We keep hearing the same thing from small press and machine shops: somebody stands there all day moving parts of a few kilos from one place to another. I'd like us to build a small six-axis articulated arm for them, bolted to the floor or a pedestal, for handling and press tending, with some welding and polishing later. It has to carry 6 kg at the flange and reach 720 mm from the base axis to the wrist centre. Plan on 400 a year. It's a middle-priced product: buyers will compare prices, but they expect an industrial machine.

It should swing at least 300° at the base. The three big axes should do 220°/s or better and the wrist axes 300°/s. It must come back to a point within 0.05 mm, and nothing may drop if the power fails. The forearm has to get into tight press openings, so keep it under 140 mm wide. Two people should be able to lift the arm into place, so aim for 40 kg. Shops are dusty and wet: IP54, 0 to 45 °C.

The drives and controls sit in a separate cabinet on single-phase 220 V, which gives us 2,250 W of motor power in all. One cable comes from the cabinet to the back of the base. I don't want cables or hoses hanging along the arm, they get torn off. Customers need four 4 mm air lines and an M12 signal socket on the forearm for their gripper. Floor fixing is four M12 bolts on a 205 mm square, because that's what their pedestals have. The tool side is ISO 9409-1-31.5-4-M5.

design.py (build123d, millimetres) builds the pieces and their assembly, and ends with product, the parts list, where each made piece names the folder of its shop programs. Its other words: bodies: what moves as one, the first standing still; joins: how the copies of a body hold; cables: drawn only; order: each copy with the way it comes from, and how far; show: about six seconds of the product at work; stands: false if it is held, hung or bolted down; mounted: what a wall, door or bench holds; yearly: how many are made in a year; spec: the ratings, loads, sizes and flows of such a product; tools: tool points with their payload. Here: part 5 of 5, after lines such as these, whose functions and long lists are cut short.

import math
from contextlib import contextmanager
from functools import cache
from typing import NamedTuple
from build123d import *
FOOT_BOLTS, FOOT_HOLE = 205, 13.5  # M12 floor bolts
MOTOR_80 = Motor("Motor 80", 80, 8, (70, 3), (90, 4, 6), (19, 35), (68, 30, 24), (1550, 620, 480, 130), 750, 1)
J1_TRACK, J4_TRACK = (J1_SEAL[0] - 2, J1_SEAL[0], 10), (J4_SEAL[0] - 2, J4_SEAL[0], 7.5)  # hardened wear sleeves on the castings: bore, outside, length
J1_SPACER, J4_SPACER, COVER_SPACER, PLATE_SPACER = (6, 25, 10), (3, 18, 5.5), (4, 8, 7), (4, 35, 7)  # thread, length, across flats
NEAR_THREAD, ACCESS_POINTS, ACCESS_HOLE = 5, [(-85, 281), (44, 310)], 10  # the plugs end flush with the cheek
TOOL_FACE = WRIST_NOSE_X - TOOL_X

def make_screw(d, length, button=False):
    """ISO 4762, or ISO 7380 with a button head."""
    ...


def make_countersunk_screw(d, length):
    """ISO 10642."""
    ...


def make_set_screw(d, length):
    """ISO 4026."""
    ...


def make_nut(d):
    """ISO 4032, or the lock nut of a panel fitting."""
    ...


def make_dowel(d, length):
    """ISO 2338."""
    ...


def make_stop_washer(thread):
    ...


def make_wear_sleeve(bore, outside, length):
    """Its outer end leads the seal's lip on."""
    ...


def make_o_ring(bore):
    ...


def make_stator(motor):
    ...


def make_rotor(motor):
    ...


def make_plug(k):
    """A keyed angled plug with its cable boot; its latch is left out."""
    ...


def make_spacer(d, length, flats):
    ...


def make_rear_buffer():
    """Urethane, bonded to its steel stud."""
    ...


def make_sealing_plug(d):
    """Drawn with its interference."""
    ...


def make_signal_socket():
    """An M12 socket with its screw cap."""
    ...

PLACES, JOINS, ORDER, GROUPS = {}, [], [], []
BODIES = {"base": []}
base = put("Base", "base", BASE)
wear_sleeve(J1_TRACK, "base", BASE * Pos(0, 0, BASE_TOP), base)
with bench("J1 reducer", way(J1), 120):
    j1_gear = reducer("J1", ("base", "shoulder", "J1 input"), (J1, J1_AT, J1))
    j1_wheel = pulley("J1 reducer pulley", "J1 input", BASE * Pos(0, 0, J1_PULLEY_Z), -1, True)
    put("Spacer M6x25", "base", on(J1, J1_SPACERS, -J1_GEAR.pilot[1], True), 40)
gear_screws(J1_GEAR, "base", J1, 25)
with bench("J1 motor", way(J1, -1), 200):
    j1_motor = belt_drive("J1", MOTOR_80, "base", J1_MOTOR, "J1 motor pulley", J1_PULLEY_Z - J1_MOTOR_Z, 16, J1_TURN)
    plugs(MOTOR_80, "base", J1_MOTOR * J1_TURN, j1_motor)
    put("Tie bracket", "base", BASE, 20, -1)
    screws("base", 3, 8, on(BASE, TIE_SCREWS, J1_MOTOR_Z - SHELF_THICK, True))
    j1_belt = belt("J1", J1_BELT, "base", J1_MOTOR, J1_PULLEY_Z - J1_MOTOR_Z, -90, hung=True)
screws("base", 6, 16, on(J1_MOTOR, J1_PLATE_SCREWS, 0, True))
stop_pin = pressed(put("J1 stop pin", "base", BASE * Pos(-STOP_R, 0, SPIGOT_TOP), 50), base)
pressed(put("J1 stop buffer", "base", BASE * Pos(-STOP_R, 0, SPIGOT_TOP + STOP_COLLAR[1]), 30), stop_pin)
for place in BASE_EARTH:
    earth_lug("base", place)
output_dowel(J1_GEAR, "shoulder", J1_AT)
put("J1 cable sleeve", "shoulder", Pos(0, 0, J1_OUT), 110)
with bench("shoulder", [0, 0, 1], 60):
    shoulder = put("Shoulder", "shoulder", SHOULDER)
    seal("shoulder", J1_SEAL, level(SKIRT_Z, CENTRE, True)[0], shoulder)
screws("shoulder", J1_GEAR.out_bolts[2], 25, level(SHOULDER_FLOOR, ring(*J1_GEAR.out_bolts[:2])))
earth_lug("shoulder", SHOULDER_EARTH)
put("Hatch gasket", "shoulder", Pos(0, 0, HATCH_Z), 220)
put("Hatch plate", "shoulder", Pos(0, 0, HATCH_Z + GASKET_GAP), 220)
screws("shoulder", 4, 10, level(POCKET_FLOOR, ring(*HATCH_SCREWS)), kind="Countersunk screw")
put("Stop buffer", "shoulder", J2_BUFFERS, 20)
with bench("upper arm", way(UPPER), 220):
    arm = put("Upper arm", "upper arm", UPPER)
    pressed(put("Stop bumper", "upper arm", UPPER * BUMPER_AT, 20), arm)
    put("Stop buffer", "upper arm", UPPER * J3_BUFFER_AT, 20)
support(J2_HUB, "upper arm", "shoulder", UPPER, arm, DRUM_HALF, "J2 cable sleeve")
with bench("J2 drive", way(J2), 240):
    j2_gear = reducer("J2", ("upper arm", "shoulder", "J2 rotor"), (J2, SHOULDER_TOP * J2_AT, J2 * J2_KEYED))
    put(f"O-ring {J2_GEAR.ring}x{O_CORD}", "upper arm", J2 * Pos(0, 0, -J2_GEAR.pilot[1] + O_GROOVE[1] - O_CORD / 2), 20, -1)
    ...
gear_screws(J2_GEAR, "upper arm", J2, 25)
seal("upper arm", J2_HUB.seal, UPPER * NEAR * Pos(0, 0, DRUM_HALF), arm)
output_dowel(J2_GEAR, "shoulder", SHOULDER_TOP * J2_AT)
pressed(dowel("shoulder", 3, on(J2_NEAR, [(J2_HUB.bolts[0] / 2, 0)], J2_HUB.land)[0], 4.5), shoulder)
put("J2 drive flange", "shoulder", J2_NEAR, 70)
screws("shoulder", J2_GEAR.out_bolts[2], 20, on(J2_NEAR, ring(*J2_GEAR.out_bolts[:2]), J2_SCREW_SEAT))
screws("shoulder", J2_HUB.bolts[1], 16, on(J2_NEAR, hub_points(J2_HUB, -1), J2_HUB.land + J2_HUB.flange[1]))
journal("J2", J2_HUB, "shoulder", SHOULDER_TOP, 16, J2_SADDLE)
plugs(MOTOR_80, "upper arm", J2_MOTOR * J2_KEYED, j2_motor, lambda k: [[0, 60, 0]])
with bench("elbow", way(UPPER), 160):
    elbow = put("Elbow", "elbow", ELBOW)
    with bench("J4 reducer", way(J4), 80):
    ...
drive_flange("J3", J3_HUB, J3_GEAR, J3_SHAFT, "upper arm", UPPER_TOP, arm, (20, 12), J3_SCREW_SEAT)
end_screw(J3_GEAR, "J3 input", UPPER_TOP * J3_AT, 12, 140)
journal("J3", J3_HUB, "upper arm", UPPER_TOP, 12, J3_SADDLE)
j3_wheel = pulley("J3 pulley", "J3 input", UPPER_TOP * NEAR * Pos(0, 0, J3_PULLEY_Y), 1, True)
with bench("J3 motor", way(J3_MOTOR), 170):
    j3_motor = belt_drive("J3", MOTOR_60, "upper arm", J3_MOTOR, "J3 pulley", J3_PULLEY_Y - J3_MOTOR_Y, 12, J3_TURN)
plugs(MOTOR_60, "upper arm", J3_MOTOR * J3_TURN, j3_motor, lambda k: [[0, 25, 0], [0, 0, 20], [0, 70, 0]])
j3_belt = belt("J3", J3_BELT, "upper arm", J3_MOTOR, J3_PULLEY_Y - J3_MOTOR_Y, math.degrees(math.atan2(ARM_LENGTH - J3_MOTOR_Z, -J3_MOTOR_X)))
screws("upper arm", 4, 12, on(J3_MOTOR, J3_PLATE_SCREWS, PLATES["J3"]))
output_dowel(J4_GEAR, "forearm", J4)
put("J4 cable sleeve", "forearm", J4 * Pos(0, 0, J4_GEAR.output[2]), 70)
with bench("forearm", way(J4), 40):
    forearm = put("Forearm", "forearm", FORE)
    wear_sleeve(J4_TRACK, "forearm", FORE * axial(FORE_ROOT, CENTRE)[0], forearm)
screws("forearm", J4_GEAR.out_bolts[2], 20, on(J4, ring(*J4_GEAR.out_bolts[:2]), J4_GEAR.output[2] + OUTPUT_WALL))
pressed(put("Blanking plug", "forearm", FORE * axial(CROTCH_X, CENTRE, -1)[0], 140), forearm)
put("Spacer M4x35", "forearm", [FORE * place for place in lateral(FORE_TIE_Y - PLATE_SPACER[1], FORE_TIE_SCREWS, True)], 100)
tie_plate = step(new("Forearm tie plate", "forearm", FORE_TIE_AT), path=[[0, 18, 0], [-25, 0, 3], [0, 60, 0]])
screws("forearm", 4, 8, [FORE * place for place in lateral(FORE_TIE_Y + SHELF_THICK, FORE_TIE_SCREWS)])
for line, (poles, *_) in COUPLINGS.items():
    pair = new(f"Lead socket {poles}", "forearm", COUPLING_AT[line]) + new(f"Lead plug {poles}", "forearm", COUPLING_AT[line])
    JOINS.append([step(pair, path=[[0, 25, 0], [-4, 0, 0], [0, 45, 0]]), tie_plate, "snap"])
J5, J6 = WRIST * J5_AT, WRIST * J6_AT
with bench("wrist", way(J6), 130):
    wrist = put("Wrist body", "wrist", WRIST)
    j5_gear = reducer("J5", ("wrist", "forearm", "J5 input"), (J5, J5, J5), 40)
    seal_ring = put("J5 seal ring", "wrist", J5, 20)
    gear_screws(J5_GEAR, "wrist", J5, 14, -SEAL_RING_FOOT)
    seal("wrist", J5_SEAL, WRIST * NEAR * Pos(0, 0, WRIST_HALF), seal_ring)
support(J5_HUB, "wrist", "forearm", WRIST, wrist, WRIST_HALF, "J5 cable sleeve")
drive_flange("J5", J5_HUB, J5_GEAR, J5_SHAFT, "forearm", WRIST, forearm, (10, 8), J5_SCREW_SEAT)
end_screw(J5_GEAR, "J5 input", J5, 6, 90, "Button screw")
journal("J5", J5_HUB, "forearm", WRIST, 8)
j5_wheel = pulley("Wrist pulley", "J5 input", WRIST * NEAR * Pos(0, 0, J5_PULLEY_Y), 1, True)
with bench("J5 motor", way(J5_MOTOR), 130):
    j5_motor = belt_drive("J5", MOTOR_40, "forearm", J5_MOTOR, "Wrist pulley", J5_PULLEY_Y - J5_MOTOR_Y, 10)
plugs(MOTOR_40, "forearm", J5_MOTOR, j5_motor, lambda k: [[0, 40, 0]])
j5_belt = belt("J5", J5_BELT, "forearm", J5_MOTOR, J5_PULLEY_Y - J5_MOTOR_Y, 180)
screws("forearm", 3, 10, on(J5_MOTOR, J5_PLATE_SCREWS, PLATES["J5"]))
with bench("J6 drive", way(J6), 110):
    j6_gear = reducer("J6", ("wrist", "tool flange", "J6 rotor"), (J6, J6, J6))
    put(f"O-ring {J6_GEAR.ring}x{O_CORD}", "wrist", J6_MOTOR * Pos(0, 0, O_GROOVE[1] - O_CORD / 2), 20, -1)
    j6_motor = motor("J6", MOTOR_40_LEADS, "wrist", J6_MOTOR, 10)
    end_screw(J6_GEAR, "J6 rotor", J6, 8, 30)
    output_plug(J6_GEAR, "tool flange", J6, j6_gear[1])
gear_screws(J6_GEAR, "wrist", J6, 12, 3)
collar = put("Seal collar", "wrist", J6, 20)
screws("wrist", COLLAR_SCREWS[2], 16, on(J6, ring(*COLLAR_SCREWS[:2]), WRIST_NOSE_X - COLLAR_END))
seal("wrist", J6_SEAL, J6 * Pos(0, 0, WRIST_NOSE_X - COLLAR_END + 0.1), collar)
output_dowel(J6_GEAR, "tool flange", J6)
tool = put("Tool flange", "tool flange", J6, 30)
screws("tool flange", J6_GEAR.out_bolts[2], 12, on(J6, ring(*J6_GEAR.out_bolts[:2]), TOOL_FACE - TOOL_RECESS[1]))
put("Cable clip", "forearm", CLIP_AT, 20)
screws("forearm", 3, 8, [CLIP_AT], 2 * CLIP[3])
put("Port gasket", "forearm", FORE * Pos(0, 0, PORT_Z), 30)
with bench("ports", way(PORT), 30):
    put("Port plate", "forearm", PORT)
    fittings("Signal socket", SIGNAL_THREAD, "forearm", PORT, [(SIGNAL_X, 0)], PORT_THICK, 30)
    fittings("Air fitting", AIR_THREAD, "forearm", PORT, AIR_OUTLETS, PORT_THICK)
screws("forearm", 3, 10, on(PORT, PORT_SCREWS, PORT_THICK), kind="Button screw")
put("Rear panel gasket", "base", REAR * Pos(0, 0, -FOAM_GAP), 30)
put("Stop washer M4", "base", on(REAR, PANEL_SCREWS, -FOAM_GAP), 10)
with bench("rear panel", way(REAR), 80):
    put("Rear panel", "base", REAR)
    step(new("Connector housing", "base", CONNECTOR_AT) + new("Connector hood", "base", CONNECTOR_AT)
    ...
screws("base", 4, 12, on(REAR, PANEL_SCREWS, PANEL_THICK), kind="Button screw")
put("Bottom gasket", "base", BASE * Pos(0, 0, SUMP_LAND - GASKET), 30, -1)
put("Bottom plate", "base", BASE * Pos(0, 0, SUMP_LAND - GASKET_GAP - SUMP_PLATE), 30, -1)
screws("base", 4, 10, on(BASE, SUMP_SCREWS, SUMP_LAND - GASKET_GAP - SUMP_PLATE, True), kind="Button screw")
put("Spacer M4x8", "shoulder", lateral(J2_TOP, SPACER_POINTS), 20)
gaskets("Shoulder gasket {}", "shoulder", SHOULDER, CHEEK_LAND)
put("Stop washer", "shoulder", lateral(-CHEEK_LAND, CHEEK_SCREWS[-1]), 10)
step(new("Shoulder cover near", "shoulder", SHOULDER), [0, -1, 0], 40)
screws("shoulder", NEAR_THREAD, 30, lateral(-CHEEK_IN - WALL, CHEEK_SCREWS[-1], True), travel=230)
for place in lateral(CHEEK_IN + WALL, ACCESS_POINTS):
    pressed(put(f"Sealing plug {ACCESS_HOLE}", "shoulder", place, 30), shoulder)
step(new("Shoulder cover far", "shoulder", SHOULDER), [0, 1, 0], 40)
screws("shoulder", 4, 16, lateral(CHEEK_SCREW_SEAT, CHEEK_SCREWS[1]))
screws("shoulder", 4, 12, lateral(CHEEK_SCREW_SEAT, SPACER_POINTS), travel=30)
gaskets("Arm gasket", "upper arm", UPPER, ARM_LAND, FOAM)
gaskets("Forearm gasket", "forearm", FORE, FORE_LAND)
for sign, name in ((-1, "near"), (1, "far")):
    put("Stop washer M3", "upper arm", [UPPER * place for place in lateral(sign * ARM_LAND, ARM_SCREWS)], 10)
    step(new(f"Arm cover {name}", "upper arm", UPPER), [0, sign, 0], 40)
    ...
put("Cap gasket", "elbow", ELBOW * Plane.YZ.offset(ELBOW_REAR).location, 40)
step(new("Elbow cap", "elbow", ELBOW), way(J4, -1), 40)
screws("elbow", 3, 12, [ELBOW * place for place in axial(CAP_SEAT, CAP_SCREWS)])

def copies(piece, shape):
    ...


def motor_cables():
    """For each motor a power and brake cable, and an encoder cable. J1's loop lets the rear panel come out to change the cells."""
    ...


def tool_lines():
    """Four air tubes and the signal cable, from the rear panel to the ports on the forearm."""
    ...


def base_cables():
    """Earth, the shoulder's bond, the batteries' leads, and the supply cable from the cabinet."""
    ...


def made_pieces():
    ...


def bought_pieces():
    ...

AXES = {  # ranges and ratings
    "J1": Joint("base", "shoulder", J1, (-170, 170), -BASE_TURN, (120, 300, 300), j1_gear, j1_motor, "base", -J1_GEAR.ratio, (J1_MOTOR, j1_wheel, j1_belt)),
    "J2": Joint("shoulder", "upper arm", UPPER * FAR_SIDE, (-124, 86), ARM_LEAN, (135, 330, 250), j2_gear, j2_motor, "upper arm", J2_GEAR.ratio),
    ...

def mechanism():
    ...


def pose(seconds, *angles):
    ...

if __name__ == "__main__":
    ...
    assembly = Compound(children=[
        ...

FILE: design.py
        *copies("Motor 80 rotor", make_rotor(MOTOR_80)),  # Motor 80 rotor
        *copies("Motor 80 stator", make_stator(MOTOR_80)),  # Motor 80 stator
        *copies("Nut M3", make_nut(3)),  # Nut M3
        *copies("O-ring 28x1.5", make_o_ring(28)),  # O-ring 28x1.5
        *copies("O-ring 34x1.5", make_o_ring(34)),  # O-ring 34x1.5
        *copies("O-ring 40x1.5", make_o_ring(40)),  # O-ring 40x1.5
        *copies("O-ring 80x1.5", make_o_ring(80)),  # O-ring 80x1.5
        *copies("Sealing plug 6", make_sealing_plug(6)),  # Sealing plug 6
        *copies("Sealing plug 10", make_sealing_plug(10)),  # Sealing plug 10
        *copies("Servo plug", make_plug(1)),  # Servo plug
        *copies("Signal socket", make_signal_socket()),  # Signal socket
        *copies("Spacer M3x18", make_spacer(*J4_SPACER)),  # Spacer M3x18
        *copies("Spacer M4x8", make_spacer(*COVER_SPACER)),  # Spacer M4x8
        *copies("Spacer M4x35", make_spacer(*PLATE_SPACER)),  # Spacer M4x35
        *copies("Spacer M6x25", make_spacer(*J1_SPACER)),  # Spacer M6x25
        *copies("Stop buffer", make_rear_buffer()),  # Stop buffer
        *copies("Stop washer", make_stop_washer(NEAR_THREAD)),  # Stop washer
        *copies("Stop washer M3", make_stop_washer(3)),  # Stop washer M3
        *copies("Stop washer M4", make_stop_washer(4)),  # Stop washer M4
        *copies("Wear sleeve 78x80x7.5", make_wear_sleeve(*J4_TRACK)),  # Wear sleeve 78x80x7.5
        *copies("Wear sleeve 198x200x10", make_wear_sleeve(*J1_TRACK)),  # Wear sleeve 198x200x10
        *copies("Button screw M3x6", make_screw(3, 6, button=True)),  # Button screw M3x6
        *copies("Button screw M3x10", make_screw(3, 10, button=True)),  # Button screw M3x10
        *copies("Button screw M4x10", make_screw(4, 10, button=True)),  # Button screw M4x10
        *copies("Button screw M4x12", make_screw(4, 12, button=True)),  # Button screw M4x12
        *copies("Countersunk screw M4x10", make_countersunk_screw(4, 10)),  # Countersunk screw M4x10
        *copies("Dowel 3x8", make_dowel(3, 8)),  # Dowel 3x8
        *copies("Dowel 5x12", make_dowel(5, 12)),  # Dowel 5x12
        *copies("Screw M2.5x16", make_screw(2.5, 16)),  # Screw M2.5x16
        *copies("Screw M3x6", make_screw(3, 6)),  # Screw M3x6
        *copies("Screw M3x8", make_screw(3, 8)),  # Screw M3x8
        *copies("Screw M3x10", make_screw(3, 10)),  # Screw M3x10
        *copies("Screw M3x12", make_screw(3, 12)),  # Screw M3x12
        *copies("Screw M3x14", make_screw(3, 14)),  # Screw M3x14
        *copies("Screw M3x16", make_screw(3, 16)),  # Screw M3x16
        *copies("Screw M4x8", make_screw(4, 8)),  # Screw M4x8
        *copies("Screw M4x10", make_screw(4, 10)),  # Screw M4x10
        *copies("Screw M4x12", make_screw(4, 12)),  # Screw M4x12
        *copies("Screw M4x16", make_screw(4, 16)),  # Screw M4x16
        *copies("Screw M4x20", make_screw(4, 20)),  # Screw M4x20
        *copies("Screw M4x25", make_screw(4, 25)),  # Screw M4x25
        *copies("Screw M5x12", make_screw(5, 12)),  # Screw M5x12
        *copies("Screw M5x20", make_screw(5, 20)),  # Screw M5x20
        *copies("Screw M5x25", make_screw(5, 25)),  # Screw M5x25
        *copies("Screw M5x30", make_screw(5, 30)),  # Screw M5x30
        *copies("Screw M6x16", make_screw(6, 16)),  # Screw M6x16
        *copies("Screw M6x25", make_screw(6, 25)),  # Screw M6x25
        *copies("Screw M8x20", make_screw(8, 20)),  # Screw M8x20
        *copies("Set screw M3x4", make_set_screw(3, 4)),  # Set screw M3x4
        *copies("Set screw M4x6", make_set_screw(4, 6)),  # Set screw M4x6
    ])

product = {
    "name": "Six-axis industrial arm, 6 kg, 720 mm",
    "yearly": 400,
    # The castings are heat-treated to T6 before they are machined. Cap screws are class 12.9 with zinc flake, and every thread is locked and sealed with anaerobic compound.
    # Bolted flange faces are closed with liquid gasket, which isn't drawn
    "pieces": made_pieces() | bought_pieces(),
    "bodies": BODIES,
    "joins": JOINS,
    **mechanism(),
    "tools": [{"on": tool, "at": list((J6 * Pos(0, 0, TOOL_FACE)).position), "payload_kg": 6}],
    # Rails, all from the cabinet through the supply cable and the 24B connector:
    #   220 V three-phase from six servo amplifiers, one orange cable a motor: J1, J2 750 W, 4.8 A (peak 17 A) on 0.5 mm2; J3 400 W, 2.8 A (peak 10 A) on 0.3 mm2;
    #     J4 150 W, 1.6 A (peak 5.6 A), and J5, J6 100 W, 1.1 A (peak 4 A) on 0.2 mm2; all cores are ETFE. The cabinet holds the breaker, each amplifier's overcurrent trip and the 24 V fuse,
    #     and its two-channel stop circuit cuts all six amplifiers and the brake rail.
    #   24 V, 2.2 A from the cabinet's six brake outputs, a pair in each orange cable: J1, J2 0.5 A, J3 0.3 A, J4 to J6 0.3 A. A brake closes without current.
    #   5 V, 0.9 A from the amplifiers' encoder inputs, with an RS-485 pair, in one green cable an encoder: 0.15 A each.
    #   3.6 V, 0.2 mA from the two lithium cells through the battery board's resistors and diodes and its red cable to the connector, and on in a pair of each green cable.
    #   24 V, 1 A and six tool signals from the cabinet's I/O in the grey cable to the socket on the forearm; four blue tubes carry air at 6 bar.
    #   Protective earth: a yellow wire from the connector to its own stud in the base, a second from the base to a stud in the shoulder's casting,
    #     and a core in each orange cable to the motor's frame, which is bolted to the link that carries it.
    #   Of the connector's 108 poles 92 are used: 24 phases (those of J1 and J2 doubled), 6 motor earths, 12 brake, 24 encoder, 6 screens, 12 battery and 8 tool lines.
    "cables": motor_cables() + tool_lines() + base_cables(),
    "order": ORDER,
    "show": [pose(1.2, 55, -22, 0, 0, -68, 40), pose(0.6, 55, -42, 4, 0, -52, 40), pose(0.6, 55, -10, 8, 0, -88, 40), pose(1.5, -40, 5, 25, 120, -45, 200),
             pose(1.2, -120, -25, 0, 0, -65, -90), pose(0.6, -120, -45, 5, 0, -50, -90), pose(1.5, 0, 0, 0, 0, 0, 0)],
    "stands": False,
    "mounted": [base],
    "spec": {"grams": 40000, "volts": 220, "watts": 2250, "ip": 54, "mates": [[tool, "PCD 31.5"], [base, f"holes {FOOT_BOLTS}"]]},
}
